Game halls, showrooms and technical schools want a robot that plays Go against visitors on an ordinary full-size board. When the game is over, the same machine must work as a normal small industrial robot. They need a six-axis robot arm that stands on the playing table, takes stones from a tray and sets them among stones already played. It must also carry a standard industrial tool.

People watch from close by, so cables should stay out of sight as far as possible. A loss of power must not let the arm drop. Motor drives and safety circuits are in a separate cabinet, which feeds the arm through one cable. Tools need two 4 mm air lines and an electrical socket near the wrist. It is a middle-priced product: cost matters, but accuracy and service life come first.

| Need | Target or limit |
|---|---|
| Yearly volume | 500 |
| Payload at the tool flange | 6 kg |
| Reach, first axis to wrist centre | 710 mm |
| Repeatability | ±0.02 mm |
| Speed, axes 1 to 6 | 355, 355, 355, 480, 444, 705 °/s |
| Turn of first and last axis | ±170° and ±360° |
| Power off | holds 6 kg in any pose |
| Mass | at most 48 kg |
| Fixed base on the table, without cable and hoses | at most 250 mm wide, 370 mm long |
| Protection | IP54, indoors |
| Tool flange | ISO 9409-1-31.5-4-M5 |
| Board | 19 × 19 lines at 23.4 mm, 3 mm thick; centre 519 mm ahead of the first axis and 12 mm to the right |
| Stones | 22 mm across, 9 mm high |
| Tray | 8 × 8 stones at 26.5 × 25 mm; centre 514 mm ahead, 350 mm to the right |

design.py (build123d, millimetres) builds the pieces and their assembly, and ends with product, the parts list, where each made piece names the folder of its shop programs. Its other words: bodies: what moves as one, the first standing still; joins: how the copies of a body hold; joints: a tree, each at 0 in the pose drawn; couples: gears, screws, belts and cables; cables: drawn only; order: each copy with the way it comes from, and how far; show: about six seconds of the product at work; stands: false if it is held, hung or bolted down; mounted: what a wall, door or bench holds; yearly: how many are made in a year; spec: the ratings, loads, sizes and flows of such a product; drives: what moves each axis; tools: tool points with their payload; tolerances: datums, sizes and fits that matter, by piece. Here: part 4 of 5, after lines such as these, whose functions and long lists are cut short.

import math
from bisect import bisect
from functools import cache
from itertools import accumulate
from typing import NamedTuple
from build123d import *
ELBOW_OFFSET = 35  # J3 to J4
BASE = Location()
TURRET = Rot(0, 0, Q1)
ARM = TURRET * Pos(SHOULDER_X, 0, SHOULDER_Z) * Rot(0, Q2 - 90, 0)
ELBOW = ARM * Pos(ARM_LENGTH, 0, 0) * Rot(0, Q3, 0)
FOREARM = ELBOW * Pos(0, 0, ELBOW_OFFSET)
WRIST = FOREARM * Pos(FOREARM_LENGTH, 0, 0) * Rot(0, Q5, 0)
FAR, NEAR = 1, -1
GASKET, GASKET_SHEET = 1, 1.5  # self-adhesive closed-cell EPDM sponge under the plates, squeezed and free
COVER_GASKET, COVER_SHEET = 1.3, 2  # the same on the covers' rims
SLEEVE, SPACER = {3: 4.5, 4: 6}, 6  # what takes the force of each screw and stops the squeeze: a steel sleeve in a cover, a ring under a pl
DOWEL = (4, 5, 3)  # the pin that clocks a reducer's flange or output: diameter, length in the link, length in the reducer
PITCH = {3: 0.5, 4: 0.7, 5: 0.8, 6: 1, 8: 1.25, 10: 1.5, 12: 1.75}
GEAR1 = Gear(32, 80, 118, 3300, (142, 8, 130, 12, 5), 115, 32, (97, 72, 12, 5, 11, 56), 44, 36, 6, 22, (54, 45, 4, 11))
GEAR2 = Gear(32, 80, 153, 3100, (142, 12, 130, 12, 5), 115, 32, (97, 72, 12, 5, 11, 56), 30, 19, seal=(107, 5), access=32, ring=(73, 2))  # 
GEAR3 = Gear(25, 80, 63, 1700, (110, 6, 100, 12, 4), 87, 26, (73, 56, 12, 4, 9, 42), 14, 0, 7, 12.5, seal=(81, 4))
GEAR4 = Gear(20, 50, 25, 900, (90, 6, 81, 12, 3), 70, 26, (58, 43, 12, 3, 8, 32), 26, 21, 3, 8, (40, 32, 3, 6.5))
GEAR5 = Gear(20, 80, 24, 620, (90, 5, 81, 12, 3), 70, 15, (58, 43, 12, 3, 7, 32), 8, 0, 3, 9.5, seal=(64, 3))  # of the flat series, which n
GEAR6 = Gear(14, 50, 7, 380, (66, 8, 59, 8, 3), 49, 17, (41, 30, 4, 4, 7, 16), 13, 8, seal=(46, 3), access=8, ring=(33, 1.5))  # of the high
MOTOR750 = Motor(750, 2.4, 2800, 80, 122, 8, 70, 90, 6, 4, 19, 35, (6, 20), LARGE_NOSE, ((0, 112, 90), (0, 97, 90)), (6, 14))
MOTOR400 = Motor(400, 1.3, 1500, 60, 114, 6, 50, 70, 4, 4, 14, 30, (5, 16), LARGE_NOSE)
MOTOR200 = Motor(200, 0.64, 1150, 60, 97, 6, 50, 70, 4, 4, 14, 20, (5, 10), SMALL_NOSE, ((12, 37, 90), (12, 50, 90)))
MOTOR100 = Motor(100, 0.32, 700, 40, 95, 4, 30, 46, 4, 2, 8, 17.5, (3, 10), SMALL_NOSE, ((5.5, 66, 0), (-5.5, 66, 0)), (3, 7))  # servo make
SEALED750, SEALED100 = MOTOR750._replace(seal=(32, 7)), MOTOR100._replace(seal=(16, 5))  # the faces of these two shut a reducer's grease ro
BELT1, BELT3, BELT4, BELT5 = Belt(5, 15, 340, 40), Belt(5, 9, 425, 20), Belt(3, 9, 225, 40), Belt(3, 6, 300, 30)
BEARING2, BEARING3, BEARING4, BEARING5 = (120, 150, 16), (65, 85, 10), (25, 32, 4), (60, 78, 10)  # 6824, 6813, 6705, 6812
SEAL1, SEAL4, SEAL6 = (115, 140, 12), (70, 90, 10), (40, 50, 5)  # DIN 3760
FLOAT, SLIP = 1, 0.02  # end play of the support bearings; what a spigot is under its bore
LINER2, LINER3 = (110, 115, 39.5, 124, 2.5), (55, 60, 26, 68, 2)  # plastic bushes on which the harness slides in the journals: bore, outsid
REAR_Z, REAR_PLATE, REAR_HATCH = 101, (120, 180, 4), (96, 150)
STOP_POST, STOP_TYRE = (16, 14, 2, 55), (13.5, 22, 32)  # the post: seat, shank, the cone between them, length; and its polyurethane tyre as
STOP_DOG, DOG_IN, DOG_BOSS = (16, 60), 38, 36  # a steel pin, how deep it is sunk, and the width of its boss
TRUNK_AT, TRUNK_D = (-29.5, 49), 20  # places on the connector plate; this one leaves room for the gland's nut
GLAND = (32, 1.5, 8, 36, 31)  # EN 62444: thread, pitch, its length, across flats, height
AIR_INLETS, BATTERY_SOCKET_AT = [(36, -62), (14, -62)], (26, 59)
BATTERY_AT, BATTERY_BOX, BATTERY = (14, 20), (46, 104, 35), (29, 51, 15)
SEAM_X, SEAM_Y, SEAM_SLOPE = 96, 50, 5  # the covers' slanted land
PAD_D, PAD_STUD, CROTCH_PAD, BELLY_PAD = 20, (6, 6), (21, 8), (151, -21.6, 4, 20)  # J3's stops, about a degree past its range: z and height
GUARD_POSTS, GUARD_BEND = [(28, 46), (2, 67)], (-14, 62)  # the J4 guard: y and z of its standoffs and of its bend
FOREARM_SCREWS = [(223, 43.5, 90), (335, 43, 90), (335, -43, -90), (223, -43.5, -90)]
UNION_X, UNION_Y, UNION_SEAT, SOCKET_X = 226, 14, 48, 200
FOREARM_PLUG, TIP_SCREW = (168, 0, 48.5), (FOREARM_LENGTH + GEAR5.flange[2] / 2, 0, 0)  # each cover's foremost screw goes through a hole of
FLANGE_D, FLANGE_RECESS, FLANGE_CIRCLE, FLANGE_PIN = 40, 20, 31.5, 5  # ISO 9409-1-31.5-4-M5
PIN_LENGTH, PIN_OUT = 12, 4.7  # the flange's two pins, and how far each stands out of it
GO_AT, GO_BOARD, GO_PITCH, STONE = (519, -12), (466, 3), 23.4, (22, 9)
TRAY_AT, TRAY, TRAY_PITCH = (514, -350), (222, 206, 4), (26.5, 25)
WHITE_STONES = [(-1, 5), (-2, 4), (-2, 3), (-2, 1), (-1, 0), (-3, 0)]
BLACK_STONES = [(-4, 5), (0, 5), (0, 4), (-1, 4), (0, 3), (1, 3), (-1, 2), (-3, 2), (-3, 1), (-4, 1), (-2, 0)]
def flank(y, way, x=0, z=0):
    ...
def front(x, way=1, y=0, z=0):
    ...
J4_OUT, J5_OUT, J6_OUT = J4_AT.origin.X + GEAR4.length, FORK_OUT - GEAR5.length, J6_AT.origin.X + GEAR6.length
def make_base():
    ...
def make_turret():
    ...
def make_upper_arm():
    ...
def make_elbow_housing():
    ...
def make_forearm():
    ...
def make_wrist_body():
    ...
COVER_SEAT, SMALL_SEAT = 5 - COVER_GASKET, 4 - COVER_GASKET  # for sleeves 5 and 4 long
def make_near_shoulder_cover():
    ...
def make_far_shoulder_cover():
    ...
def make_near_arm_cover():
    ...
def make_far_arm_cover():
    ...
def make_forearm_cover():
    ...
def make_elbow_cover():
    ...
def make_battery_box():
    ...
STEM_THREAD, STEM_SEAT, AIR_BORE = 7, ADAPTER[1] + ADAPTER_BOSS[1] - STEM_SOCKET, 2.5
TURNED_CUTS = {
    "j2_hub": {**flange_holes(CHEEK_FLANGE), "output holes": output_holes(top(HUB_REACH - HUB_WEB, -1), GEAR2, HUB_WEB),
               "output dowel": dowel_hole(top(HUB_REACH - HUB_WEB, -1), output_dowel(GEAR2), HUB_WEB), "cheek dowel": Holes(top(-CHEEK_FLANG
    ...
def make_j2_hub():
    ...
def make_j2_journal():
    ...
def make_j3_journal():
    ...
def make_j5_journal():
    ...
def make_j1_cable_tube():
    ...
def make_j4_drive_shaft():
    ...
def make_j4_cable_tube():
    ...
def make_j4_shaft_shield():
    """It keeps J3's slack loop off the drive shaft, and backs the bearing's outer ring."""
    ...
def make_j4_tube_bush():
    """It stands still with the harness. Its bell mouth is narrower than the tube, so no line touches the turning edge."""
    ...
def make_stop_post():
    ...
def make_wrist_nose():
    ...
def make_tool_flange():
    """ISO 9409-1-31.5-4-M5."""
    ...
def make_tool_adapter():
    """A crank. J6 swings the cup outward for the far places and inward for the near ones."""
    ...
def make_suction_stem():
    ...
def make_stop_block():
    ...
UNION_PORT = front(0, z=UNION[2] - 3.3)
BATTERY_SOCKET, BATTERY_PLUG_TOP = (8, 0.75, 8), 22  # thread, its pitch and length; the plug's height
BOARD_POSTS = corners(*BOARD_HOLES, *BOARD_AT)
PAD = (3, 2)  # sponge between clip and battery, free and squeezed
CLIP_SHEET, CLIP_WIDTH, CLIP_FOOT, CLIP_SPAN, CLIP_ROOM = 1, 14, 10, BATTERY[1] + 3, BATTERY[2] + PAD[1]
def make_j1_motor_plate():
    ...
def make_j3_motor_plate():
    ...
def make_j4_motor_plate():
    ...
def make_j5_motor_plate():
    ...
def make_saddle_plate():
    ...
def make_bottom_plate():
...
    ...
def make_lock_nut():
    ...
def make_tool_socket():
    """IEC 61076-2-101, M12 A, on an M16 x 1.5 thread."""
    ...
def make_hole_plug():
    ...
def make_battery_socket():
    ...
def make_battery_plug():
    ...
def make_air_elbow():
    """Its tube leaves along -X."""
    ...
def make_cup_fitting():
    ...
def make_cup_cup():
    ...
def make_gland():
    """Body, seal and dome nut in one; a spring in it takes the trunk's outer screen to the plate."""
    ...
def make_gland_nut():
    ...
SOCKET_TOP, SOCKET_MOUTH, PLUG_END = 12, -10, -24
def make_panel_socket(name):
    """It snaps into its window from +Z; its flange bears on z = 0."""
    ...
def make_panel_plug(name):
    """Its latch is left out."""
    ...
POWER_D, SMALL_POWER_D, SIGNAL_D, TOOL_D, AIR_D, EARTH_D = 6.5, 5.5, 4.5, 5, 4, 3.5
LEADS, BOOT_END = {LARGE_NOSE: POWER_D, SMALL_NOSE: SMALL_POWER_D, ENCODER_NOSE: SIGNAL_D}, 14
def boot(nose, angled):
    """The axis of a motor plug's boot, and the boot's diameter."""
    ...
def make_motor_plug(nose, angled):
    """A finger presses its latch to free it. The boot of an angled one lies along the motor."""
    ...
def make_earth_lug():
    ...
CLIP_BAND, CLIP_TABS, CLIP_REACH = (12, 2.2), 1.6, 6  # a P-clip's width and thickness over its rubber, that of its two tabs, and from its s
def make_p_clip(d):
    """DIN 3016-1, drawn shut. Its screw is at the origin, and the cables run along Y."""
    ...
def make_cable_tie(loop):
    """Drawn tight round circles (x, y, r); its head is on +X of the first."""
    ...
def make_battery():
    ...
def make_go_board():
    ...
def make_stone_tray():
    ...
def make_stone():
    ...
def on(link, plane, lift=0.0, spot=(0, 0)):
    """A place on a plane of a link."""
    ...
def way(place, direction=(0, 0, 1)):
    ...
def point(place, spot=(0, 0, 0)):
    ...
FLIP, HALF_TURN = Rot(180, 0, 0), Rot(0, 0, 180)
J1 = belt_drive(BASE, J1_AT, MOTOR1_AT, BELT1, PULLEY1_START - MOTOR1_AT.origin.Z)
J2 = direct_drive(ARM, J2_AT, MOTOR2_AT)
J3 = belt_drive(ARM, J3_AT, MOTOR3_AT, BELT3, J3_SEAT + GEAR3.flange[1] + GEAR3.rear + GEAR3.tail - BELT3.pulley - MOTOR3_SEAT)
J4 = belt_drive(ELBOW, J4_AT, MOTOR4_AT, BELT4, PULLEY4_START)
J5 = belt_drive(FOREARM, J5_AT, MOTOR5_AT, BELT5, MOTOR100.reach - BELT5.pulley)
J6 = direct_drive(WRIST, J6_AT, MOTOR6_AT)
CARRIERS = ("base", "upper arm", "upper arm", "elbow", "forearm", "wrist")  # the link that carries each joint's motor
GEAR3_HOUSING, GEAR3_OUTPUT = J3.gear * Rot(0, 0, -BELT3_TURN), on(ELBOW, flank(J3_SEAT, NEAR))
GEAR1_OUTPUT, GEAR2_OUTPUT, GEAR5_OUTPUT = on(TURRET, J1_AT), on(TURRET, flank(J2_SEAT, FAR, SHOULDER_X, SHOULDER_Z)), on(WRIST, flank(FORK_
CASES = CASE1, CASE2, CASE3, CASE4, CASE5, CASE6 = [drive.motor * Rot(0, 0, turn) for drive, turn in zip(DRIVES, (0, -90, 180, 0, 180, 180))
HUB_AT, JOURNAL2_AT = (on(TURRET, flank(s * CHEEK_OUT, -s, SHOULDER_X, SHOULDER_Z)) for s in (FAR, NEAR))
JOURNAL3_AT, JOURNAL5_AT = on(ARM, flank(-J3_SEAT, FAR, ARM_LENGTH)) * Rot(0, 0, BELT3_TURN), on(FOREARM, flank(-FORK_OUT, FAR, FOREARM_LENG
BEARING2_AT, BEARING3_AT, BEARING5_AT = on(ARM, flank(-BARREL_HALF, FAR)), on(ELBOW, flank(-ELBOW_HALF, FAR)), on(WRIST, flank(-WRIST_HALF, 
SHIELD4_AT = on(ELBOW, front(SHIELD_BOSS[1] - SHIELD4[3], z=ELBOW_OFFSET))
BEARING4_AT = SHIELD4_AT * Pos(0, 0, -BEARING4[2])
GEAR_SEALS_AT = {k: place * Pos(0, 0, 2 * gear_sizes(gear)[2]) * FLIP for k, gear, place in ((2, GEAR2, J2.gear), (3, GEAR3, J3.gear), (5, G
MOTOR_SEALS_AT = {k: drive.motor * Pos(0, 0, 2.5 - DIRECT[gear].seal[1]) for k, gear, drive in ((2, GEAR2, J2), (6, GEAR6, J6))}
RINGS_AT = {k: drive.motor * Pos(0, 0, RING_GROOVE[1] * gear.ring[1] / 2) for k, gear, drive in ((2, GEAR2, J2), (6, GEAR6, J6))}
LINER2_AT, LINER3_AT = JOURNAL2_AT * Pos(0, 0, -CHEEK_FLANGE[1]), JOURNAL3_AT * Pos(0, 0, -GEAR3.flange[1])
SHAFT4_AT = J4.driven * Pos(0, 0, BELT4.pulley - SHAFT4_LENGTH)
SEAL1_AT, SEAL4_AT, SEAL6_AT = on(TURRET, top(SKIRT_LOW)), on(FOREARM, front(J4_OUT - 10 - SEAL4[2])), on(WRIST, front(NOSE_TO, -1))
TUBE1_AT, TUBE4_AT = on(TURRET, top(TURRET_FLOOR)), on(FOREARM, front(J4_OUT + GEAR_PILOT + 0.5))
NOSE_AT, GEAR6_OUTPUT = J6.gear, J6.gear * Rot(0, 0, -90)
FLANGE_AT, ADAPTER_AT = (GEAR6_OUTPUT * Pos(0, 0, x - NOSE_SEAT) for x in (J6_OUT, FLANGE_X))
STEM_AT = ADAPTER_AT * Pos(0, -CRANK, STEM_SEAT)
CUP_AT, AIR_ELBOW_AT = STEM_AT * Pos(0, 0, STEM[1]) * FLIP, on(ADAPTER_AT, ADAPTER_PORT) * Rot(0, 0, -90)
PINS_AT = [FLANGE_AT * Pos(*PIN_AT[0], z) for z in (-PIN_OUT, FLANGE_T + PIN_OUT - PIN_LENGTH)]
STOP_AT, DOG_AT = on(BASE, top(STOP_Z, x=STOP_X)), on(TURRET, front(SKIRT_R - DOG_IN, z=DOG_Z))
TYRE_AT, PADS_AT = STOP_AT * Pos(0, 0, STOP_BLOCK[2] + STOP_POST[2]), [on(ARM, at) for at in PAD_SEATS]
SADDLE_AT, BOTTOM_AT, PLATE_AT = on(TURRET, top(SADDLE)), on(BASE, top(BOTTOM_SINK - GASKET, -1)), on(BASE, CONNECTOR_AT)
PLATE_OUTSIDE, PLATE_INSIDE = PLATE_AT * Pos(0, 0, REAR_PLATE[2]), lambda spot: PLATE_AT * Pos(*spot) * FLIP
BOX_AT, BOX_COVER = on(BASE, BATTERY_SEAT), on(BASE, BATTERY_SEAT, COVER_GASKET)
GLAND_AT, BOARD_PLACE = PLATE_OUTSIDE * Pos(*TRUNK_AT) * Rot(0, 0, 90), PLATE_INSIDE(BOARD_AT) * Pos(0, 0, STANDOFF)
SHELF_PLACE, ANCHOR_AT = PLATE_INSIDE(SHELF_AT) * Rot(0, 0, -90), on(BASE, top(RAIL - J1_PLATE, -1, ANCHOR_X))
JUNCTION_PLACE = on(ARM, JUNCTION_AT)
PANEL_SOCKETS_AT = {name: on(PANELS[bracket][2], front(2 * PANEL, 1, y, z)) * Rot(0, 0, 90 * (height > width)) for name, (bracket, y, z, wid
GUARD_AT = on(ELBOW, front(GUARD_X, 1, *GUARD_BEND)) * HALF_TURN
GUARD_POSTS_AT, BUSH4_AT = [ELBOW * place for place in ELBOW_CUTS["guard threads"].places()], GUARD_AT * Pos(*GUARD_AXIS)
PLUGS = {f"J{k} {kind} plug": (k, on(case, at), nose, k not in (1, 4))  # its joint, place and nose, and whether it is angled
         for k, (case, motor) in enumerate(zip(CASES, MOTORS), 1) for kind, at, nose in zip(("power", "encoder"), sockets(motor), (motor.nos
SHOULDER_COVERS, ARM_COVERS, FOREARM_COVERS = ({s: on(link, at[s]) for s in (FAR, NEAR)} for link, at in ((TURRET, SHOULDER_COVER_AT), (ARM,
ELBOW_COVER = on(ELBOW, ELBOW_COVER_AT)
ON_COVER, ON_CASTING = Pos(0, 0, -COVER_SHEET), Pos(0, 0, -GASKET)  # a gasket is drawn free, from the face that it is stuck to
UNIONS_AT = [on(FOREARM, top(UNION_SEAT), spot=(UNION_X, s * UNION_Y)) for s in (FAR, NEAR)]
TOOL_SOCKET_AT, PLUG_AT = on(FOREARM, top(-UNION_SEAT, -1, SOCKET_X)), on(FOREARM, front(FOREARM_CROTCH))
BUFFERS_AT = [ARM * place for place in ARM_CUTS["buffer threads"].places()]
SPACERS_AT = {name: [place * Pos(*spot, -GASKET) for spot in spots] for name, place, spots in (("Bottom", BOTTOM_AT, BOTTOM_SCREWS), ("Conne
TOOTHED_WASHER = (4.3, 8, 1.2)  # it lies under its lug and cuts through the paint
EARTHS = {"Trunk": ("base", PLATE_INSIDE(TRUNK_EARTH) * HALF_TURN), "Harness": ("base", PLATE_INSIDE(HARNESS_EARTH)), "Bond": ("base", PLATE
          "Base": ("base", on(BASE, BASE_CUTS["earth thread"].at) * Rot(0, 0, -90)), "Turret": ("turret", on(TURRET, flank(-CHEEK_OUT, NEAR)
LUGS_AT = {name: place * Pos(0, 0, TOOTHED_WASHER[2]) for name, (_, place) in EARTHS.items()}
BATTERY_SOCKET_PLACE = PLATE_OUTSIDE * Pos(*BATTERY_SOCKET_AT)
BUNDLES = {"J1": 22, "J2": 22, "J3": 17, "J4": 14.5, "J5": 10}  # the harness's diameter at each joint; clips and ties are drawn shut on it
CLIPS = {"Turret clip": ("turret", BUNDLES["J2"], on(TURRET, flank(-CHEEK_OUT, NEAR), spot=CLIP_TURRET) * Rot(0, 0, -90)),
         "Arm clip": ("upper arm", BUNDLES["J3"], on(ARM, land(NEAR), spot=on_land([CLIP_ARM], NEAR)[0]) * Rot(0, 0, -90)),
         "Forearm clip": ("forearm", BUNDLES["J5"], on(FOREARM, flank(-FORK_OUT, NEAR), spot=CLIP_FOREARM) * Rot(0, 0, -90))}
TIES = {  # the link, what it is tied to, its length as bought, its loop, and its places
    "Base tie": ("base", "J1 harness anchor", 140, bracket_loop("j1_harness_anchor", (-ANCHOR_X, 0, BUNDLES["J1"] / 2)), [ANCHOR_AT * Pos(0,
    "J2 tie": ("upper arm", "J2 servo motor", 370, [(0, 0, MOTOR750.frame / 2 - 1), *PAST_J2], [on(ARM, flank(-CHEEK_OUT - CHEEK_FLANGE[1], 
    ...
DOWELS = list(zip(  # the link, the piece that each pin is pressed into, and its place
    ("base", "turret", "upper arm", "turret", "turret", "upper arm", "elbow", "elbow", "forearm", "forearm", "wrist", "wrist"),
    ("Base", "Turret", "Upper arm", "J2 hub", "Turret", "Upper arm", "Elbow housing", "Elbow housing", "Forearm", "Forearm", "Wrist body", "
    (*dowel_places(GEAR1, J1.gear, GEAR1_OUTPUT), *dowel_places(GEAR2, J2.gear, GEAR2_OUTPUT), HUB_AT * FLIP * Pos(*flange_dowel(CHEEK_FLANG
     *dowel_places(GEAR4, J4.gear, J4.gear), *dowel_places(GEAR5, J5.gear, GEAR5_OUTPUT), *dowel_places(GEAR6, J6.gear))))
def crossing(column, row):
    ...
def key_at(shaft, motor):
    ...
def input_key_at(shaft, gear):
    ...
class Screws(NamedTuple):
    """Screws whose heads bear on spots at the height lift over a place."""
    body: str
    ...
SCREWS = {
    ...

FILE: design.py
    **{f"{name} forearm screw": Screws("forearm", 3, 10, FOREARM_COVERS[s], FOREARM_SCREWS, SMALL_SEAT) for s, name in ((FAR, "Far"), (NEAR, "Near"))},
    **{f"{name} tip screw": Screws("forearm", 3, 14, FOREARM_COVERS[s] * Pos(0, 0, GEAR5.flange[1]), [TIP_SCREW], SMALL_SEAT) for s, name in ((FAR, "Far"), (NEAR, "Near"))},
}


def screws(name):
    row = SCREWS[name]
    return [row.place * Pos(*s[:2], row.lift) * make_screw(row.standard, row.thread, row.length) for s in row.spots]


SLEEVED = {"Battery box": "Battery box-1", "Elbow cover": "Elbow cover-1", "Near forearm": "Forearm cover-1", "Near tip": "Forearm cover-1", "Far forearm": "Forearm cover-2", "Far tip": "Forearm cover-2",
           **{f"{side} {name}": f"{side} {name} cover-1" for side in ("Near", "Far") for name in ("shoulder", "arm")}}


def sleeves(name):
    """The sleeves in a cover, which reach from the screws' heads through the gasket to the metal."""
    row = SCREWS[f"{name} screw"]
    return [row.place * Pos(*s[:2], -COVER_GASKET) * make_ring(row.thread + 0.4, SLEEVE[row.thread], row.lift + COVER_GASKET) for s in row.spots]


def motor_plug(name):
    _, place, nose, angled = PLUGS[name]
    return place * make_motor_plug(nose, angled)


def ties(name):
    *_, loop, places = TIES[name]
    return [place * make_cable_tie(loop) for place in places]


# ---------------------------------------------------------------- the harness
FRAMES = {"base": BASE, "turret": TURRET, "upper arm": ARM, "elbow": ELBOW, "forearm": FOREARM, "wrist": WRIST}
BEND, BRANCH_D = 20, {"power": (5, 5, 5, 4, 4, 4), "tool": 4, "encoder": 6.5, "earth": 2.5}  # the radius that the lines are laid to; the trunk's cores behind its gland, where they have no jacket
ENCODER_PLUGS, TRUNK_HEADER, BATTERY_PLUG, PLUG_TOP = [(18, 13 * k - 32.5) for k in range(6)], (-19, 0), (0, -41), 7  # on the board
# How the lines lie in the bundle, across and through it: round at J1 and J2, flat beside the J2 and J3 motors, and round again at J3 and J4
LAY1 = {"power 2": (3.9, -6.7), "power 3": (-6.3, 4.5), "power 4": (7.1, 4.2), "power 5": (3.1, 0.4), "power 6": (8, -2.2), "tool": (3.3, 7.8), "air 1": (-2, 7.5), "air 2": (0.4, 4.4),
        "encoder 2": (-3.4, -7.2), "encoder 3": (-8.7, -0.4), "encoder 4": (-4.8, -2.6), "encoder 5": (-2.1, 1), "encoder 6": (-0.4, -3.2), "earth": (-7.1, -5.9)}
FLAT = {"power 3": (-9.3, 2.2), "air 1": (-4, 2.6), "air 2": (0, 2.6), "tool": (4.5, 2.6), "power 4": (9.8, 2.6),
        "encoder 3": (-12.3, -2.8), "encoder 4": (-7.8, -3.2), "encoder 5": (-3.3, -2.6), "encoder 6": (1.3, -2.6), "power 5": (6.3, -2.8), "power 6": (11.8, -2.8)}
LAY3 = {"power 4": (-1, 5.6), "power 5": (0, 0), "power 6": (-5.3, 2.2), "encoder 4": (3.9, 4.9), "encoder 5": (6.1, 0.9), "encoder 6": (5.2, -3.4), "tool": (1.1, -5.9), "air 1": (-3.3, -5.6), "air 2": (-5.9, -2.6)}
LAY4 = {"power 5": (2.9, 3.4), "power 6": (-2.6, 3.7), "encoder 5": (4.9, -1.2), "encoder 6": (0.1, -0.9), "tool": (-4.6, -1.1), "air 1": (2.4, -4.7), "air 2": (-2, -4.8)}
PARTINGS = {"power 4": ("Arm power", 0), "power 5": ("Arm power", -11), "power 6": ("Arm power", -5.5), "encoder 4": ("Arm signal", 0.5), "encoder 5": ("Arm signal", -4), "encoder 6": ("Arm signal", -8.5),
            "tool": ("Arm signal", -13), "air 1": ("Arm air", 3.5), "air 2": ("Arm air", -3.5)}  # where each line lies in the junction


def via(body, *spots):
    return [(body, Vector(point(FRAMES[body], spot))) for spot in spots]


def lead_in(body, place, *heights):
    """Corners on the axis of a socket or boot."""
    return [(body, Vector(point(place, (0, 0, h)))) for h in heights]


def laid(lay, body, *spots, twist=0):
    return [(*corner, {name: tuple(Vector(at).rotate(Axis.Z, twist))[:2] for name, at in lay.items()}) for corner in via(body, *spots)]


def lanes(spine, first, across):
    """Each line's corners along a bundle. across is the way of its width, on the straight after the corner numbered first."""
    runs = [(b[1] - a[1]).normalized() for a, b in zip(spine, spine[1:])]
    carried = lambda runs: list(accumulate(zip(runs, runs[1:]), lambda v, ab: v - (ab[0] + ab[1]) * (v.dot(ab[1]) / (1 + ab[0].dot(ab[1]))), initial=Vector(across)))
    widths, found = carried(runs[first::-1])[::-1] + carried(runs[first:])[1:], {}
    for (body, at, lay), before, after, width in zip(spine, runs[:1] + runs, runs + runs[-1:], widths[:1] + widths):
        mitre = before + after
        for name, (u, v) in lay.items():
            offset = width * u + before.cross(width) * v
            found.setdefault(name, []).append((body, at + offset - before * (offset.dot(mitre) / before.dot(mitre))))
    return found


def in_clip(name):
    """The middle of a clip's loop, in its link."""
    body, d, place = CLIPS[name]
    return point(FRAMES[body].inverse() * place, (d / 2 + CLIP_BAND[1] + CLIP_REACH, 0, d / 2 + CLIP_BAND[1]))


# The bundle twists along J1 and J4; at J2, J3 and J5 it lies in a bow, with slack for the whole range. A clip or tie holds it on both sides of each of these joints.
# In the base every line makes a service loop toward the front, so that the connector plate comes out 100 with its plugs in
FLOOR_RUN, LOOP_X, LOOP_Z, J2_RUN = 19, 76, 78, -45.5  # the bundle's height under the J1 motor, the front and top of its loop, and its x beside the J2 motor
GUARD_RUN = (GUARD_BEND[0] - 4 - BUNDLES["J4"] / 2, GUARD_BEND[1])  # its y and z along the J4 guard
IN_TURRET, IN_ARM, IN_FOREARM = map(in_clip, CLIPS)
BASE_LANES = lanes([
    *laid(LAY1, "base", (-60, 0, FLOOR_RUN), (LOOP_X, 0, FLOOR_RUN), (LOOP_X, 0, LOOP_Z), (0, 0, LOOP_Z)),
    *laid(LAY1, "turret", (0, 0, 294), (-54, -10, 291), (-28, *IN_TURRET[1:]), (31, *IN_TURRET[1:]), (44, -84, 315), (80, -88, 379)), *laid(LAY1, "upper arm", (-55, -104, -49)),
    *laid(FLAT, "upper arm", (J2_RUN, -102, 0), (J2_RUN, -16, 0), (-50, -16, -56), (27, -16, -56), (72, -16, -8), (131, -11, -7), (154, -69, -7), (193, -73, 14))], 11, way(ARM))
WRIST_LANES = lanes([
    *laid(LAY3, "upper arm", *((IN_ARM[0] + x, IN_ARM[1] - x * math.tan(math.radians(SEAM_SLOPE)), IN_ARM[2]) for x in (-20, -9, 5)), twist=144),
    *laid(LAY3, "upper arm", (284, -85, 36), twist=108), *laid(LAY4, "elbow", (-16, -75, 13), twist=54),
    *laid(LAY4, "elbow", (0, -26, 21), (-4, *GUARD_RUN), (-80, *GUARD_RUN), (-80, 0, ELBOW_OFFSET)), *laid(LAY4, "forearm", (J4_OUT + 50, 0, 0))], 6, way(ELBOW, (0, -0.73, -0.68)))
# The J4 motor's leads leave the bundle behind the arm's clip, pass under it, and loop round it under the near cover, with slack for all of J3's range
J4_LOOPS = {"power": [(272, -77, 29), (291, -67, 36), (326, -84, 61), (322, -98, 2)], "encoder": [(273, -82, 25), (296, -68, 34), (333, -89, 36), (325, -92, -5)]}


def cable(d, finish, bends, radius=BEND):
    """A cable round corners (body, point), with bends of that radius where the straights allow."""
    runs = [b[1] - a[1] for a, b in zip(bends, bends[1:])]
    wants = [0, *(radius * math.tan(math.radians(a.get_angle(b)) / 2) for a, b in zip(runs, runs[1:])), 0]
    room = [min(1, 0.98 * run.length / (a + b + 1e-9)) for run, a, b in zip(runs, wants, wants[1:])]
    through = []
    for k, (body, at) in enumerate(bends):
        reach = wants[k] * min(room[max(k - 1, 0):k + 1])
        ends = [(runs[j].normalized(), s) for j, s in ((k - 1, -1), (k, 1)) if 0 <= j < len(runs)]
        through += [[body, [round(v, 2) for v in at + run * (s * reach)], [round(v, 4) for v in run]] for run, s in (ends if reach > 0.5 else ends[:1])]
    return {"d": d, "finish": finish, "through": through}


def pole(k):
    """Where a motor's cable lies in the shelf's connector."""
    return PANEL_SOCKETS_AT["Motor"] * Pos(15 * (1 - k // 2), 7 - 14 * (k % 2))


def from_gland(y, z):
    return lead_in("base", PLATE_OUTSIDE * Pos(TRUNK_AT[0] - y, TRUNK_AT[1] + z), 1 - GLAND[2])


def to_shelf(start, socket):
    """From inside the gland, and down into a socket."""
    return [*start, *lead_in("base", socket, start[0][1].Z - socket.position.Z, SOCKET_TOP - 1)]


def from_lug(name, *lengths):
    return lead_in(EARTHS[name][0], on(LUGS_AT[name], flank(0, FAR, z=1.8)), 13, *lengths)


def from_plate(name, low):
    """A line's start at the connector plate, and its drop to a height over the floor."""
    kind, _, number = name.partition(" ")
    k = int(number or 1) - 1
    if kind == "encoder":
        start = lead_in("base", BOARD_PLACE * Pos(*ENCODER_PLUGS[k]), PLUG_TOP, PLUG_TOP + 37 - 4.6 * k)
    elif kind == "air":
        start = lead_in("base", PLATE_OUTSIDE * Pos(*AIR_INLETS[k]), -5, -36 - 14 * k)
    elif kind in ("power", "tool"):
        start = lead_in("base", pole(k) if kind == "power" else PANEL_SOCKETS_AT["Tool line"], PLUG_END + 1)
    else:
        return [*from_lug("Harness", 26), *via("base", (-140, 34, low))]
    x, y, z = start[-1][1]
    return [*start, *via("base", (x + 35 * (z - low < 40), y, low))]


def base_run(name, last=None):
    """From the connector plate along the base's harness, up to the corner before last."""
    (_, foot), *rest = BASE_LANES[name][:last]
    return [*from_plate(name, foot.Z), *rest]


def to_motor(name, *lengths):
    """The last corners of a motor's lead, in line with its plug's boot."""
    kind, k = name.split()
    _, place, nose, angled = PLUGS[f"J{k} {kind} plug"]
    return lead_in(CARRIERS[int(k) - 1], on(place, boot(nose, angled)[0]), *(BOOT_END + length for length in (*lengths, -1)))


def parted(name, last, *end):
    """A line's two lengths, before and behind the junction; the second leaves the bundle at the corner last."""
    connector, across = PARTINGS[name]
    place = PANEL_SOCKETS_AT[connector] * Pos(across, 0)
    return ([*base_run(name, -1), *lead_in("upper arm", place, SOCKET_TOP + 16, SOCKET_TOP - 1)],
            [*lead_in("upper arm", place, PLUG_END + 1, PLUG_END - 6), *WRIST_LANES[name][1:last], *end])


def motor_cables(kind, side):
    """The cables of one kind, J1's first; side: +1 for power and -1 for the encoders, which lie beside each other."""
    name = lambda k: f"{kind} {k}"
    return [
        [*from_plate(name(1), 9), *via("base", (52, 42 * side, 9)), *to_motor(name(1), 68)],
        [*base_run(name(2)), *via("upper arm", (-61, -94 - 7 * side, -12)), *to_motor(name(2), 44)],
        [*base_run(name(3), -2), *via("upper arm", (132 + 3 * side, -70, -9 - 5 * side)), *to_motor(name(3), 8)],
        *parted(name(4), 3, *via("upper arm", *J4_LOOPS[kind]), *to_motor(name(4), 23)),
        *parted(name(5), None, *via("forearm", (234, 22, 7.5 * side)), *to_motor(name(5), 20)),
        *parted(name(6), None, *via("forearm", (232, -18, -2 + 6.5 * side), (240, -58, -24 + 2.5 * side), (IN_FOREARM[0] - 20, IN_FOREARM[1], IN_FOREARM[2] + 2.5 * side), (IN_FOREARM[0] + 14, IN_FOREARM[1], IN_FOREARM[2] + 2.5 * side),
                                    (347, -56, -22 + 11 * side)), *via("wrist", (16, -57.5, -5.5 * side)), *to_motor(name(6), 15))]


def battery_leads(pole):
    """From the battery, over its clip, to its plug; and from the socket to the board."""
    x, socket = BATTERY_SOCKET_AT[0] - BATTERY_AT[0] + pole, BATTERY_SOCKET_PLACE * Pos(pole, 0)
    ends = [on(BOX_AT, flank(-BATTERY[1] / 2, NEAR, x, z)) for z in (BATTERY[2] / 2, BATTERY_PLUG_TOP + 6)]
    return ([*lead_in("base", ends[0], -1, 8), *lead_in("base", ends[1], 8), *lead_in("base", socket, BATTERY_PLUG_TOP + 6, BATTERY_PLUG_TOP - 1)],
            [*lead_in("base", socket, 1 - BATTERY_SOCKET[2], -30), *lead_in("base", BOARD_PLACE * Pos(*BATTERY_PLUG) * Pos(pole, 0), 18, PLUG_TOP)])


TRUNK_DROP = -449  # where the trunk cable goes down through the table
# Rails, all from the cabinet through the hybrid trunk cable. It is plugged in at the cabinet; behind its gland it parts into three screened branches and an earth core:
#   motors: three phases each from a servo driver on a 320 V link; J1, J2 4.2 A (14 A peak) and J3 2.7 A (9) on 0.75 mm2, J4 1.5 A (5) and J5, J6 0.9 A (3) on 0.34 mm2;
#     through the motor connector (16 A a contact) and cables "power 1" to "power 6"; the last three pass the arm's power connector (5 A a contact)
#   brakes: 24 V, 2.4 A in all, one output of each driver; two 0.25 mm2 cores in each power cable. The stop button in the cabinet cuts the link and the brakes' 24 V
#   encoders: 5 V, 0.6 A, and an RS-485 pair to each driver; a branch of their own to the encoder board, then cables "encoder 1" to "encoder 6", each with a contact for its screen;
#     the last three pass the arm's signal connector
#   back-up: 3.6 V, 0.4 mA, from the battery through the board's diode to every encoder
#   tool: 24 V, 1.5 A and six signals from the controller's I/O, through the tool line connector and the arm's signal connector to the M12 socket; air or vacuum in two 4 mm tubes
#   earth: the trunk's 2.5 mm2 core to its own screw in the connector plate; from two more screws there, a 2.5 mm2 wire to a boss in the base and one to the turret,
#     every lug on a serrated washer; and from each driver a core to its motor's frame, and so to the link that carries it
# The motor connector's 36 contacts: 18 phases, then 6 earths that mate first, then 12 for the brakes. Fuses, breaker and the vacuum valve are in the cabinet
# The clear tube outside the wrist belongs to the suction tool: while it is fitted the controller holds J6 to 90 degrees each way
cables = [
    cable(TRUNK_D, "grey rubber", [*lead_in("base", GLAND_AT, 2 - GLAND[2]), *via("base", (TRUNK_DROP, -TRUNK_AT[0], REAR_Z + TRUNK_AT[1]), (TRUNK_DROP, -TRUNK_AT[0], 0))], 3.5 * TRUNK_D),
    *(cable(d, "orange rubber", to_shelf(from_gland(6.5 - 5 * (k % 2), 5 - 5 * (k // 2)), pole(k))) for k, d in enumerate(BRANCH_D["power"])),
    cable(BRANCH_D["tool"], "black rubber", to_shelf(from_gland(-4, 5.5), PANEL_SOCKETS_AT["Tool line"])),
    *(cable(POWER_D if k < 3 else SMALL_POWER_D, "orange rubber", run) for k, run in enumerate(motor_cables("power", 1))),
    *(cable(SIGNAL_D, "green rubber", run) for run in motor_cables("encoder", -1)),
    *(cable(TOOL_D, "black rubber", run) for run in parted("tool", -1, *lead_in("forearm", TOOL_SOCKET_AT, -UNION_SEAT, -11))),
    *(cable(AIR_D, "blue plastic", run) for k in (0, 1) for run in parted(f"air {k + 1}", None, *lead_in("forearm", UNIONS_AT[k], 3 - UNION_SEAT, 5))),
    cable(AIR_D, "clear", [*lead_in("forearm", on(UNIONS_AT[0], UNION_PORT), 0, 22), *via("forearm", (285, 38, 56), (335, 59, 52), (358, 74, 14), (372, 74, -30)), *via("wrist", (62, 74, -6)), *lead_in("flange", on(AIR_ELBOW_AT, front(0, -1, z=9)), 26, 5)], 3.5 * AIR_D),
    cable(BRANCH_D["encoder"], "green rubber", [*from_gland(-5, 0), *via("base", (-140, -4, 148)), *lead_in("base", BOARD_PLACE * Pos(*TRUNK_HEADER), 29, PLUG_TOP + 2)]),
    *(cable(1.5, f"{colour} rubber", run, 5) for colour, pole in (("red", 1), ("black", -1)) for run in battery_leads(pole)),
    cable(BRANCH_D["earth"], "#9ac020 rubber", [*from_lug("Trunk", 22), *via("base", (-152, 7, 80), (-156, 11, 143)), *from_gland(-3.5, -6)], 9),
    cable(EARTH_D, "#9ac020 rubber", [*from_lug("Bond", 24), *via("base", (-138, 42, 30), (-76, 44, 10), (52, 52, 10)), *from_lug("Base", 76)[::-1]]),
    cable(EARTH_D, "#9ac020 rubber", [*base_run("earth", 6), *via("turret", (-10, -78, 294)), *from_lug("Turret", 24)[::-1]]),
]

if __name__ == "__main__":
    stone = make_stone()
    assembly = Compound(children=[
        BASE * make_base(),  # Base-1
        TURRET * make_turret(),  # Turret-1
        ARM * make_upper_arm(),  # Upper arm-1
        ELBOW * make_elbow_housing(),  # Elbow housing-1
        FOREARM * make_forearm(),  # Forearm-1
        WRIST * make_wrist_body(),  # Wrist body-1
        J1.gear * make_gear_housing(GEAR1),  # J1 reducer housing-1
        GEAR1_OUTPUT * make_gear_output(GEAR1),  # J1 reducer output-1
        J1.input * make_gear_input(GEAR1),  # J1 wave generator-1
        CASE1 * make_motor_case(MOTOR750),  # J1 servo motor-1
        J1.rotor * make_motor_rotor(MOTOR750),  # J1 motor shaft-1
        key_at(J1.rotor, MOTOR750) * make_key(*MOTOR750.key),  # J1 motor key-1
        motor_plug("J1 power plug"),  # J1 power plug-1
        motor_plug("J1 encoder plug"),  # J1 encoder plug-1
        J1.motor * make_j1_motor_plate(),  # J1 motor plate-1
        J1.driving * make_pulley(BELT1, MOTOR750.shaft, MOTOR750.key[0]),  # J1 motor pulley-1
        J1.driving * make_set_screw(BELT1, MOTOR750.shaft, MOTOR750.key[0]),  # J1 motor set screw-1
        J1.driven * make_j1_pulley(),  # J1 input pulley-1
        J1.driving * make_belt(BELT1),  # J1 belt-1
        SEAL1_AT * make_seal(SEAL1),  # J1 seal-1
        TUBE1_AT * make_j1_cable_tube(),  # J1 cable tube-1
        ANCHOR_AT * make_j1_harness_anchor(),  # J1 harness anchor-1
        *screws("J1 anchor screw"),  # J1 anchor screw
        *screws("J1 pulley screw"),  # J1 pulley screw
        *screws("J1 flange screw"),  # J1 flange screw
        *screws("J1 output screw"),  # J1 output screw
        *screws("J1 motor screw"),  # J1 motor screw
        *screws("J1 plate screw"),  # J1 plate screw
        *screws("J1 tube screw"),  # J1 tube screw
        J2.gear * make_gear_housing(GEAR2),  # J2 reducer housing-1
        GEAR2_OUTPUT * make_gear_output(GEAR2),  # J2 reducer output-1
        J2.input * make_gear_input(GEAR2),  # J2 wave generator-1

        GEAR_SEALS_AT[2] * make_seal((GEAR2.output[0], *GEAR2.seal)),  # J2 reducer seal-1
        GEAR2_OUTPUT * Pos(0, 0, cap_seat(GEAR2)) * make_end_cap(GEAR2),  # J2 end cap-1
        RINGS_AT[2] * make_o_ring(GEAR2.ring),  # J2 O-ring-1
        MOTOR_SEALS_AT[2] * make_seal((SEALED750.shaft, *SEALED750.seal)),  # J2 motor seal-1
        *screws("J2 end screw"),  # J2 end screw
        CASE2 * make_motor_case(SEALED750),  # J2 servo motor-1
        J2.rotor * make_motor_rotor(MOTOR750),  # J2 motor shaft-1
        key_at(J2.rotor, MOTOR750) * make_key(*MOTOR750.key),  # J2 motor key-1
        motor_plug("J2 power plug"),  # J2 power plug-1
        motor_plug("J2 encoder plug"),  # J2 encoder plug-1
        HUB_AT * make_j2_hub(),  # J2 hub-1
        JOURNAL2_AT * make_j2_journal(),  # J2 journal-1
        LINER2_AT * make_bush(LINER2),  # J2 liner-1
        BEARING2_AT * make_bearing_ring(BEARING2, True),  # J2 bearing outer ring-1
        BEARING2_AT * make_bearing_ring(BEARING2, False),  # J2 bearing inner ring-1
        *screws("J2 flange screw"),  # J2 flange screw
        *screws("J2 output screw"),  # J2 output screw
        *screws("J2 hub screw"),  # J2 hub screw
        *screws("J2 journal screw"),  # J2 journal screw
        *screws("J2 motor screw"),  # J2 motor screw
        GEAR3_HOUSING * make_gear_housing(GEAR3),  # J3 reducer housing-1
        GEAR3_OUTPUT * make_gear_output(GEAR3),  # J3 reducer output-1
        J3.input * make_gear_input(GEAR3),  # J3 wave generator-1
        GEAR_SEALS_AT[3] * make_seal((GEAR3.output[0], *GEAR3.seal)),  # J3 reducer seal-1
        CASE3 * make_motor_case(MOTOR400),  # J3 servo motor-1
        J3.rotor * make_motor_rotor(MOTOR400),  # J3 motor shaft-1
        key_at(J3.rotor, MOTOR400) * make_key(*MOTOR400.key),  # J3 motor key-1
        motor_plug("J3 power plug"),  # J3 power plug-1
        motor_plug("J3 encoder plug"),  # J3 encoder plug-1
        J3.motor * make_j3_motor_plate(),  # J3 motor plate-1
        J3.driving * make_pulley(BELT3, MOTOR400.shaft, MOTOR400.key[0], True),  # J3 motor pulley-1
        J3.driving * make_set_screw(BELT3, MOTOR400.shaft, MOTOR400.key[0]),  # J3 motor set screw-1
        input_key_at(J3.input, GEAR3) * make_key(*INPUT_KEY[GEAR3]),  # J3 input key-1
        J3.driven * make_pulley(BELT3, MOTOR400.shaft, MOTOR400.key[0]),  # J3 input pulley-1
        J3.driven * make_set_screw(BELT3, MOTOR400.shaft, MOTOR400.key[0]),  # J3 input set screw-1
        J3.driving * make_belt(BELT3),  # J3 belt-1
        JOURNAL3_AT * make_j3_journal(),  # J3 journal-1
        LINER3_AT * make_bush(LINER3),  # J3 liner-1
        BEARING3_AT * make_bearing_ring(BEARING3, True),  # J3 bearing outer ring-1
        BEARING3_AT * make_bearing_ring(BEARING3, False),  # J3 bearing inner ring-1
        *screws("J3 flange screw"),  # J3 flange screw
        *screws("J3 output screw"),  # J3 output screw
        *screws("J3 journal screw"),  # J3 journal screw
        *screws("J3 motor screw"),  # J3 motor screw
        *screws("J3 plate screw"),  # J3 plate screw
        J4.gear * make_gear_housing(GEAR4),  # J4 reducer housing-1
        J4.gear * make_gear_output(GEAR4),  # J4 reducer output-1
        J4.input * make_gear_input(GEAR4),  # J4 wave generator-1
        CASE4 * make_motor_case(MOTOR200),  # J4 servo motor-1
        J4.rotor * make_motor_rotor(MOTOR200),  # J4 motor shaft-1
        key_at(J4.rotor, MOTOR200) * make_key(*MOTOR200.key),  # J4 motor key-1
        motor_plug("J4 power plug"),  # J4 power plug-1
        motor_plug("J4 encoder plug"),  # J4 encoder plug-1
        J4.motor * make_j4_motor_plate(),  # J4 motor plate-1
        J4.driving * make_pulley(BELT4, MOTOR200.shaft, MOTOR200.key[0], True),  # J4 motor pulley-1
        J4.driving * make_set_screw(BELT4, MOTOR200.shaft, MOTOR200.key[0]),  # J4 motor set screw-1
        SHAFT4_AT * make_j4_drive_shaft(),  # J4 drive shaft-1
        SHIELD4_AT * make_j4_shaft_shield(),  # J4 shaft shield-1
        J4.driven * make_pulley(BELT4, BEARING4[0]),  # J4 input pulley-1
        J4.driven * make_set_screw(BELT4, BEARING4[0]),  # J4 input set screw-1
        J4.driving * make_belt(BELT4),  # J4 belt-1
        BEARING4_AT * make_bearing_ring(BEARING4, True),  # J4 bearing outer ring-1
        BEARING4_AT * make_bearing_ring(BEARING4, False),  # J4 bearing inner ring-1
        SEAL4_AT * make_seal(SEAL4),  # J4 seal-1
        TUBE4_AT * make_j4_cable_tube(),  # J4 cable tube-1
        *[place * make_post_standoff() for place in GUARD_POSTS_AT],  # J4 guard standoff
        GUARD_AT * make_j4_guard(),  # J4 guard-1
        BUSH4_AT * make_j4_tube_bush(),  # J4 tube bush-1
        *screws("J4 guard screw"),  # J4 guard screw
        *screws("J4 shaft screw"),  # J4 shaft screw
        *screws("J4 flange screw"),  # J4 flange screw
        *screws("J4 output screw"),  # J4 output screw
        *screws("J4 motor screw"),  # J4 motor screw
        *screws("J4 plate screw"),  # J4 plate screw
        J5.gear * make_gear_housing(GEAR5),  # J5 reducer housing-1
        GEAR5_OUTPUT * make_gear_output(GEAR5),  # J5 reducer output-1
        J5.input * make_gear_input(GEAR5),  # J5 wave generator-1
        GEAR_SEALS_AT[5] * make_seal((GEAR5.output[0], *GEAR5.seal)),  # J5 reducer seal-1
        CASE5 * make_motor_case(MOTOR100),  # J5 servo motor-1
        J5.rotor * make_motor_rotor(MOTOR100),  # J5 motor shaft-1
        key_at(J5.rotor, MOTOR100) * make_key(*MOTOR100.key),  # J5 motor key-1
        motor_plug("J5 power plug"),  # J5 power plug-1
        motor_plug("J5 encoder plug"),  # J5 encoder plug-1
        J5.motor * make_j5_motor_plate(),  # J5 motor plate-1
        J5.driving * make_pulley(BELT5, MOTOR100.shaft, MOTOR100.key[0], True),  # J5 motor pulley-1
        J5.driving * make_set_screw(BELT5, MOTOR100.shaft, MOTOR100.key[0]),  # J5 motor set screw-1
        input_key_at(J5.input, GEAR5) * make_key(*INPUT_KEY[GEAR5]),  # J5 input key-1
        J5.driven * make_pulley(BELT5, MOTOR100.shaft, MOTOR100.key[0]),  # J5 input pulley-1
        J5.driven * make_set_screw(BELT5, MOTOR100.shaft, MOTOR100.key[0]),  # J5 input set screw-1
        J5.driving * make_belt(BELT5),  # J5 belt-1
        JOURNAL5_AT * make_j5_journal(),  # J5 journal-1
        BEARING5_AT * make_bearing_ring(BEARING5, True),  # J5 bearing outer ring-1
        BEARING5_AT * make_bearing_ring(BEARING5, False),  # J5 bearing inner ring-1
        *screws("J5 flange screw"),  # J5 flange screw
        *screws("J5 output screw"),  # J5 output screw
        *screws("J5 journal screw"),  # J5 journal screw
        *screws("J5 motor screw"),  # J5 motor screw
        *screws("J5 plate screw"),  # J5 plate screw
        J6.gear * make_gear_housing(GEAR6),  # J6 reducer housing-1
        GEAR6_OUTPUT * make_gear_output(GEAR6),  # J6 reducer output-1
        J6.input * make_gear_input(GEAR6),  # J6 wave generator-1
        GEAR_SEALS_AT[6] * make_seal((GEAR6.output[0], *GEAR6.seal)),  # J6 reducer seal-1
        GEAR6_OUTPUT * Pos(0, 0, cap_seat(GEAR6)) * make_end_cap(GEAR6),  # J6 end cap-1
        RINGS_AT[6] * make_o_ring(GEAR6.ring),  # J6 O-ring-1
        MOTOR_SEALS_AT[6] * make_seal((SEALED100.shaft, *SEALED100.seal)),  # J6 motor seal-1
        CASE6 * make_motor_case(SEALED100),  # J6 servo motor-1
        J6.rotor * make_motor_rotor(MOTOR100),  # J6 motor shaft-1
        key_at(J6.rotor, MOTOR100) * make_key(*MOTOR100.key),  # J6 motor key-1
        SEAL6_AT * make_seal(SEAL6),  # J6 seal-1
        *screws("J6 motor screw"),  # J6 motor screw
        *screws("J6 end screw"),  # J6 end screw
        motor_plug("J6 power plug"),  # J6 power plug-1
        motor_plug("J6 encoder plug"),  # J6 encoder plug-1
        *[place * Pos(0, 0, -DOWEL[1]) * make_pin(DOWEL[0], sum(DOWEL[1:])) for _, _, place in DOWELS],  # Locating pin
        STOP_AT * make_stop_block(),  # Stop block-1
        STOP_AT * make_stop_post(),  # Stop post-1
        TYRE_AT * make_ring(STOP_POST[1] - SLIP, *STOP_TYRE[1:]),  # Stop tyre-1
        DOG_AT * make_pin(*STOP_DOG),  # Stop dog-1
        *screws("Stop screw"),  # Stop screw
        PADS_AT[0] * make_stop_pad(CROTCH_PAD[1]),  # Crotch pad-1
        PADS_AT[1] * make_stop_pad(BELLY_PAD[3]),  # Belly pad-1
        SADDLE_AT * make_saddle_plate(),  # Saddle plate-1
        SADDLE_AT * ON_CASTING * make_saddle_gasket(),  # Saddle gasket-1
        *screws("Saddle screw"),  # Saddle screw
        NOSE_AT * make_wrist_nose(),  # Wrist nose-1
        FLANGE_AT * make_tool_flange(),  # Tool flange-1
        *[place * make_pin(FLANGE_PIN, PIN_LENGTH) for place in PINS_AT],  # Dowel pin
        ADAPTER_AT * make_tool_adapter(),  # Tool adapter-1
        STEM_AT * make_suction_stem(),  # Suction stem-1
        CUP_AT * make_cup_fitting(),  # Cup fitting-1
        CUP_AT * make_cup_cup(),  # Suction cup-1
        AIR_ELBOW_AT * make_air_elbow(),  # Air elbow-1
        *screws("Nose screw"),  # Nose screw
        *screws("Tool flange screw"),  # Tool flange screw
        *screws("Adapter screw"),  # Adapter screw
        *[place * make_air_union() for place in UNIONS_AT],  # Air union
        TOOL_SOCKET_AT * make_tool_socket(),  # Tool socket-1
        PLUG_AT * make_hole_plug(),  # Hole plug-1
        PLATE_AT * make_connector_plate(),  # Connector plate-1
        PLATE_AT * ON_CASTING * make_connector_gasket(),  # Connector gasket-1
        GLAND_AT * make_gland(),  # Trunk gland-1
        GLAND_AT * Pos(0, 0, -REAR_PLATE[2]) * FLIP * make_gland_nut(),  # Gland nut-1
        SHELF_PLACE * make_connector_shelf(),  # Connector shelf-1
        PANEL_SOCKETS_AT["Motor"] * make_panel_socket("Motor"),  # Motor socket-1
        PANEL_SOCKETS_AT["Motor"] * make_panel_plug("Motor"),  # Motor plug-1
        PANEL_SOCKETS_AT["Tool line"] * make_panel_socket("Tool line"),  # Tool line socket-1
        PANEL_SOCKETS_AT["Tool line"] * make_panel_plug("Tool line"),  # Tool line plug-1
        JUNCTION_PLACE * make_junction_bracket(),  # Junction bracket-1
        *screws("Junction screw"),  # Junction screw
        PANEL_SOCKETS_AT["Arm power"] * make_panel_socket("Arm power"),  # Arm power socket-1
        PANEL_SOCKETS_AT["Arm power"] * make_panel_plug("Arm power"),  # Arm power plug-1
        PANEL_SOCKETS_AT["Arm signal"] * make_panel_socket("Arm signal"),  # Arm signal socket-1
        PANEL_SOCKETS_AT["Arm signal"] * make_panel_plug("Arm signal"),  # Arm signal plug-1
        PANEL_SOCKETS_AT["Arm air"] * make_panel_socket("Arm air"),  # Arm air socket-1
        PANEL_SOCKETS_AT["Arm air"] * make_panel_plug("Arm air"),  # Arm air plug-1
        *[PLATE_OUTSIDE * Pos(*spot) * make_air_inlet() for spot in AIR_INLETS],  # Air inlet
        *[PLATE_INSIDE(spot) * make_lock_nut() for spot in AIR_INLETS],  # Lock nut
        EARTHS["Trunk"][1] * make_ring(*TOOTHED_WASHER),  # Trunk earth washer-1
        LUGS_AT["Trunk"] * make_earth_lug(),  # Trunk earth lug-1
        *screws("Trunk earth screw"),  # Trunk earth screw
        EARTHS["Harness"][1] * make_ring(*TOOTHED_WASHER),  # Harness earth washer-1
        LUGS_AT["Harness"] * make_earth_lug(),  # Harness earth lug-1
        *screws("Harness earth screw"),  # Harness earth screw
        EARTHS["Bond"][1] * make_ring(*TOOTHED_WASHER),  # Bond earth washer-1
        LUGS_AT["Bond"] * make_earth_lug(),  # Bond earth lug-1
        *screws("Bond earth screw"),  # Bond earth screw
        EARTHS["Base"][1] * make_ring(*TOOTHED_WASHER),  # Base earth washer-1
        LUGS_AT["Base"] * make_earth_lug(),  # Base earth lug-1
        *screws("Base earth screw"),  # Base earth screw
        EARTHS["Turret"][1] * make_ring(*TOOTHED_WASHER),  # Turret earth washer-1
        LUGS_AT["Turret"] * make_earth_lug(),  # Turret earth lug-1
        *screws("Turret earth screw"),  # Turret earth screw
        *[place * make_ring(4.3, SPACER, GASKET) for place in SPACERS_AT["Bottom"]],  # Bottom spacer
        *[place * make_ring(4.3, SPACER, GASKET) for place in SPACERS_AT["Connector"]],  # Connector spacer
        *[PLATE_INSIDE(spot) * make_standoff() for spot in BOARD_POSTS],  # Standoff
        BOARD_PLACE * make_encoder_board(),  # Encoder board-1
        BOX_AT * make_battery(),  # Battery-1
        BOX_AT * make_battery_clip(),  # Battery clip-1
        BOX_COVER * make_battery_box(),  # Battery box-1
        BOX_COVER * ON_COVER * make_battery_gasket(),  # Battery gasket-1
        BOX_AT * Pos(0, 0, CLIP_ROOM - PAD[0]) * make_battery_pad(),  # Battery pad-1
        BATTERY_SOCKET_PLACE * make_battery_socket(),  # Battery socket-1
        BATTERY_SOCKET_PLACE * make_battery_plug(),  # Battery plug-1
        BOTTOM_AT * make_bottom_plate(),  # Bottom plate-1
        BOTTOM_AT * ON_CASTING * make_bottom_gasket(),  # Bottom gasket-1
        *screws("Shelf screw"),  # Shelf screw
        *screws("Board screw"),  # Board screw
        *screws("Battery clip screw"),  # Battery clip screw
        *screws("Battery box screw"),  # Battery box screw
        *sleeves("Battery box"),  # Battery box sleeve
        *screws("Connector plate screw"),  # Connector plate screw
        *screws("Bottom screw"),  # Bottom screw
        SHOULDER_COVERS[NEAR] * make_near_shoulder_cover(),  # Near shoulder cover-1
        SHOULDER_COVERS[NEAR] * ON_COVER * make_shoulder_gasket(),  # Shoulder gasket-1
        ARM_COVERS[NEAR] * make_near_arm_cover(),  # Near arm cover-1
        ARM_COVERS[NEAR] * ON_COVER * make_near_arm_gasket(),  # Near arm gasket-1
        FOREARM_COVERS[NEAR] * make_forearm_cover(),  # Forearm cover-1
        FOREARM_COVERS[NEAR] * ON_COVER * make_forearm_gasket(),  # Forearm gasket-1
        *screws("Near shoulder screw"),  # Near shoulder screw
        *sleeves("Near shoulder"),  # Near shoulder sleeve
        *screws("Near arm screw"),  # Near arm screw
        *sleeves("Near arm"),  # Near arm sleeve
        *screws("Near forearm screw"),  # Near forearm screw
        *sleeves("Near forearm"),  # Near forearm sleeve
        *screws("Near tip screw"),  # Near tip screw
        *sleeves("Near tip"),  # Near tip sleeve
        SHOULDER_COVERS[FAR] * make_far_shoulder_cover(),  # Far shoulder cover-1
        SHOULDER_COVERS[FAR] * FLIP * make_shoulder_gasket(),  # Shoulder gasket-2
        ARM_COVERS[FAR] * make_far_arm_cover(),  # Far arm cover-1
        ARM_COVERS[FAR] * ON_COVER * make_far_arm_gasket(),  # Far arm gasket-1
        FOREARM_COVERS[FAR] * make_forearm_cover(),  # Forearm cover-2
        FOREARM_COVERS[FAR] * ON_COVER * make_forearm_gasket(),  # Forearm gasket-2
        *screws("Far shoulder screw"),  # Far shoulder screw
        *sleeves("Far shoulder"),  # Far shoulder sleeve
        *screws("Far arm screw"),  # Far arm screw
        *sleeves("Far arm"),  # Far arm sleeve
        *screws("Far forearm screw"),  # Far forearm screw
        *sleeves("Far forearm"),  # Far forearm sleeve
        *screws("Far tip screw"),  # Far tip screw
        *sleeves("Far tip"),  # Far tip sleeve
        ELBOW_COVER * make_elbow_cover(),  # Elbow cover-1
        ELBOW_COVER * ON_COVER * make_elbow_gasket(),  # Elbow gasket-1
        *screws("Elbow cover screw"),  # Elbow cover screw
        *sleeves("Elbow cover"),  # Elbow cover sleeve
        *[place * make_buffer() for place in BUFFERS_AT],  # Buffer
        *ties("Base tie"),  # Base tie
        *ties("J2 tie"),  # J2 tie
        *ties("Elbow tie"),  # Elbow tie
        *ties("Forearm tie"),  # Forearm tie
        *ties("Wrist tie"),  # Wrist tie
        CLIPS["Turret clip"][2] * make_p_clip(CLIPS["Turret clip"][1]),  # Turret clip-1
        CLIPS["Arm clip"][2] * make_p_clip(CLIPS["Arm clip"][1]),  # Arm clip-1
        CLIPS["Forearm clip"][2] * make_p_clip(CLIPS["Forearm clip"][1]),  # Forearm clip-1
        *screws("Turret clip screw"),  # Turret clip screw
        *screws("Arm clip screw"),  # Arm clip screw
        *screws("Forearm clip screw"),  # Forearm clip screw
        *screws("Side mount screw"),  # Side mount screw
        *screws("Top mount screw"),  # Top mount screw
        *screws("Forearm mount screw"),  # Forearm mount screw
        Pos(*GO_AT) * make_go_board(),  # Go board-1
        Pos(*TRAY_AT) * make_stone_tray(),  # Stone tray-1
        *[crossing(*spot) * stone for spot in WHITE_STONES],  # White stone
        *[crossing(*spot) * stone for spot in BLACK_STONES],  # Black stone
    ])


# ---------------------------------------------------------------- the product
YELLOW, BLACK, GEARS = "#ffe000 paint", "black paint", (GEAR1, GEAR2, GEAR3, GEAR4, GEAR5, GEAR6)
BELTS, BEARINGS, SEALS = {1: BELT1, 3: BELT3, 4: BELT4, 5: BELT5}, {2: (BEARING2, 28), 3: (BEARING3, 11.9), 4: (BEARING4, 1.1), 5: (BEARING5, 11.4)}, {1: SEAL1, 4: SEAL4, 6: SEAL6}
RATINGS = ((115, 300, 355), (135, 300, 355), (60, 135, 355), (22, 55, 480), (17, 40, 444), (6, 18, 705))  # rated and peak N m, degrees a second
LINKS = ("base", "turret", "upper arm", "elbow", "forearm", "wrist", "flange")
AXES = ((J1.gear, 1), (J2.gear, 1), (J3.gear, -1), (J4.gear, 1), (J5.gear, -1), (J6.gear, 1))
pieces, bodies, joins, joints, couples, drives = {}, {name: [] for name in LINKS}, [], [], [], []


def copies(name, count=1):
    return [f"{name}-{k + 1}" for k in range(count)]


def enter(name, body, count=1, **words):
    pieces[name] = words
    bodies.setdefault(body, []).extend(copies(name, count))


def made(name, body, material, finish, count=1, **words):
    enter(name, body, count, folder=name.lower().replace(" ", "_"), material=material, finish=finish, **words)


def bought(name, body, what, material, finish, count=1, **words):
    enter(name, body, count, bought=what, material=material, finish=finish, **words)


def thread(d, place, depth, male=False, fine=0):
    """A thread from a place along its -Z."""
    return {"male": male, "d": d, "pitch": fine or PITCH[d], "from": point(place), "to": point(place, (0, 0, -depth))}


def tapped(holes):
    return [thread(one.d, place, one.depth) for one in holes for place in one.places()]


def stud(d, length, fine=0):
    return [thread(d, Location(), length, True, fine)]


def pulley_unit(name, body, belt, bore, key):
    d, tip = set_screw(belt, bore, key)
    what = f"timing pulley HTD {belt.pitch}M, {belt.teeth} teeth, {belt.width} mm belt, one flange, bore {bore}, {'keyway and ' * bool(key)}set screw"
    bought(f"{name} pulley", body, what, "aluminium", "aluminium", threads=[thread(d, tip.location * Pos(0, 0, 4.5), 4.5)])
    bought(f"{name} set screw", body, what, "steel", "blackened steel", threads=[thread(d, tip.location * Pos(0, 0, 4.5), 4.5, True)])


for name, body in zip(("Base", "Turret", "Upper arm", "Elbow housing", "Forearm"), LINKS):
    made(name, body, "aluminium A356", BLACK if body == "base" else YELLOW)
made("Wrist body", "wrist", "aluminium 6061-T6", YELLOW)
made("Wrist nose", "wrist", "aluminium 6061-T6", YELLOW)
made("Tool flange", "flange", "stainless steel 303", "stainless steel")
made("Tool adapter", "flange", "aluminium 6061-T6", "aluminium", threads=tapped([TURNED_CUTS["tool_adapter"][n] for n in ("stem thread", "port thread")]))
made("Suction stem", "flange", "brass C360", "#d8a088 brass", threads=[thread(5, Pos(0, 0, -1.5), STEM_THREAD - 1.5, True), *tapped([TURNED_CUTS["suction_stem"]["cup thread"]])])
made("J2 hub", "turret", "aluminium 7075-T6", "aluminium")
for k, body in ((2, "turret"), (3, "upper arm"), (5, "forearm")):
    made(f"J{k} journal", body, "steel C45", "zinc steel")
made("J1 cable tube", "turret", "acetal (POM)", "white plastic")
made("J4 cable tube", "forearm", "stainless steel 304", "stainless steel")
made("Stop block", "base", "steel C45", "blackened steel")
made("Stop post", "base", "stainless steel 304", "stainless steel")  # annealed bar, which bends far without a crack
made("J4 tube bush", "elbow", "acetal (POM)", "white plastic")
made("J4 shaft shield", "elbow", "aluminium 6061-T6", "aluminium")
for name, body in (("Connector shelf", "base"), ("Junction bracket", "upper arm"), ("J1 harness anchor", "base"), ("J4 guard", "elbow")):
    made(name, body, "stainless steel 304", "stainless steel")
made("Saddle plate", "turret", "aluminium 5052-H32", YELLOW)
made("Bottom plate", "base", "aluminium 5052-H32", BLACK)
made("Connector plate", "base", "aluminium 5052-H32", BLACK)
made("Battery clip", "base", "stainless steel 304", "stainless steel")
made("Battery box", "base", "PC-ABS", "black plastic")
made("Encoder board", "base", "FR4", "green")
for name, body, count in (("Near shoulder", "turret", 1), ("Far shoulder", "turret", 1), ("Near arm", "upper arm", 1), ("Far arm", "upper arm", 1), ("Elbow", "elbow", 1), ("Forearm", "forearm", 2)):
    made(f"{name} cover", body, "PC-ABS", YELLOW, count)
for name, body, count in (("Shoulder", "turret", 2), ("Near arm", "upper arm", 1), ("Far arm", "upper arm", 1), ("Elbow", "elbow", 1), ("Forearm", "forearm", 2), ("Saddle", "turret", 1), ("Bottom", "base", 1), ("Connector", "base", 1), ("Battery", "base", 1)):
    made(f"{name} gasket", body, "foam", "black rubber" if body == "base" else "#d8bc00 rubber", count)
made("Battery pad", "base", "foam", "black rubber")
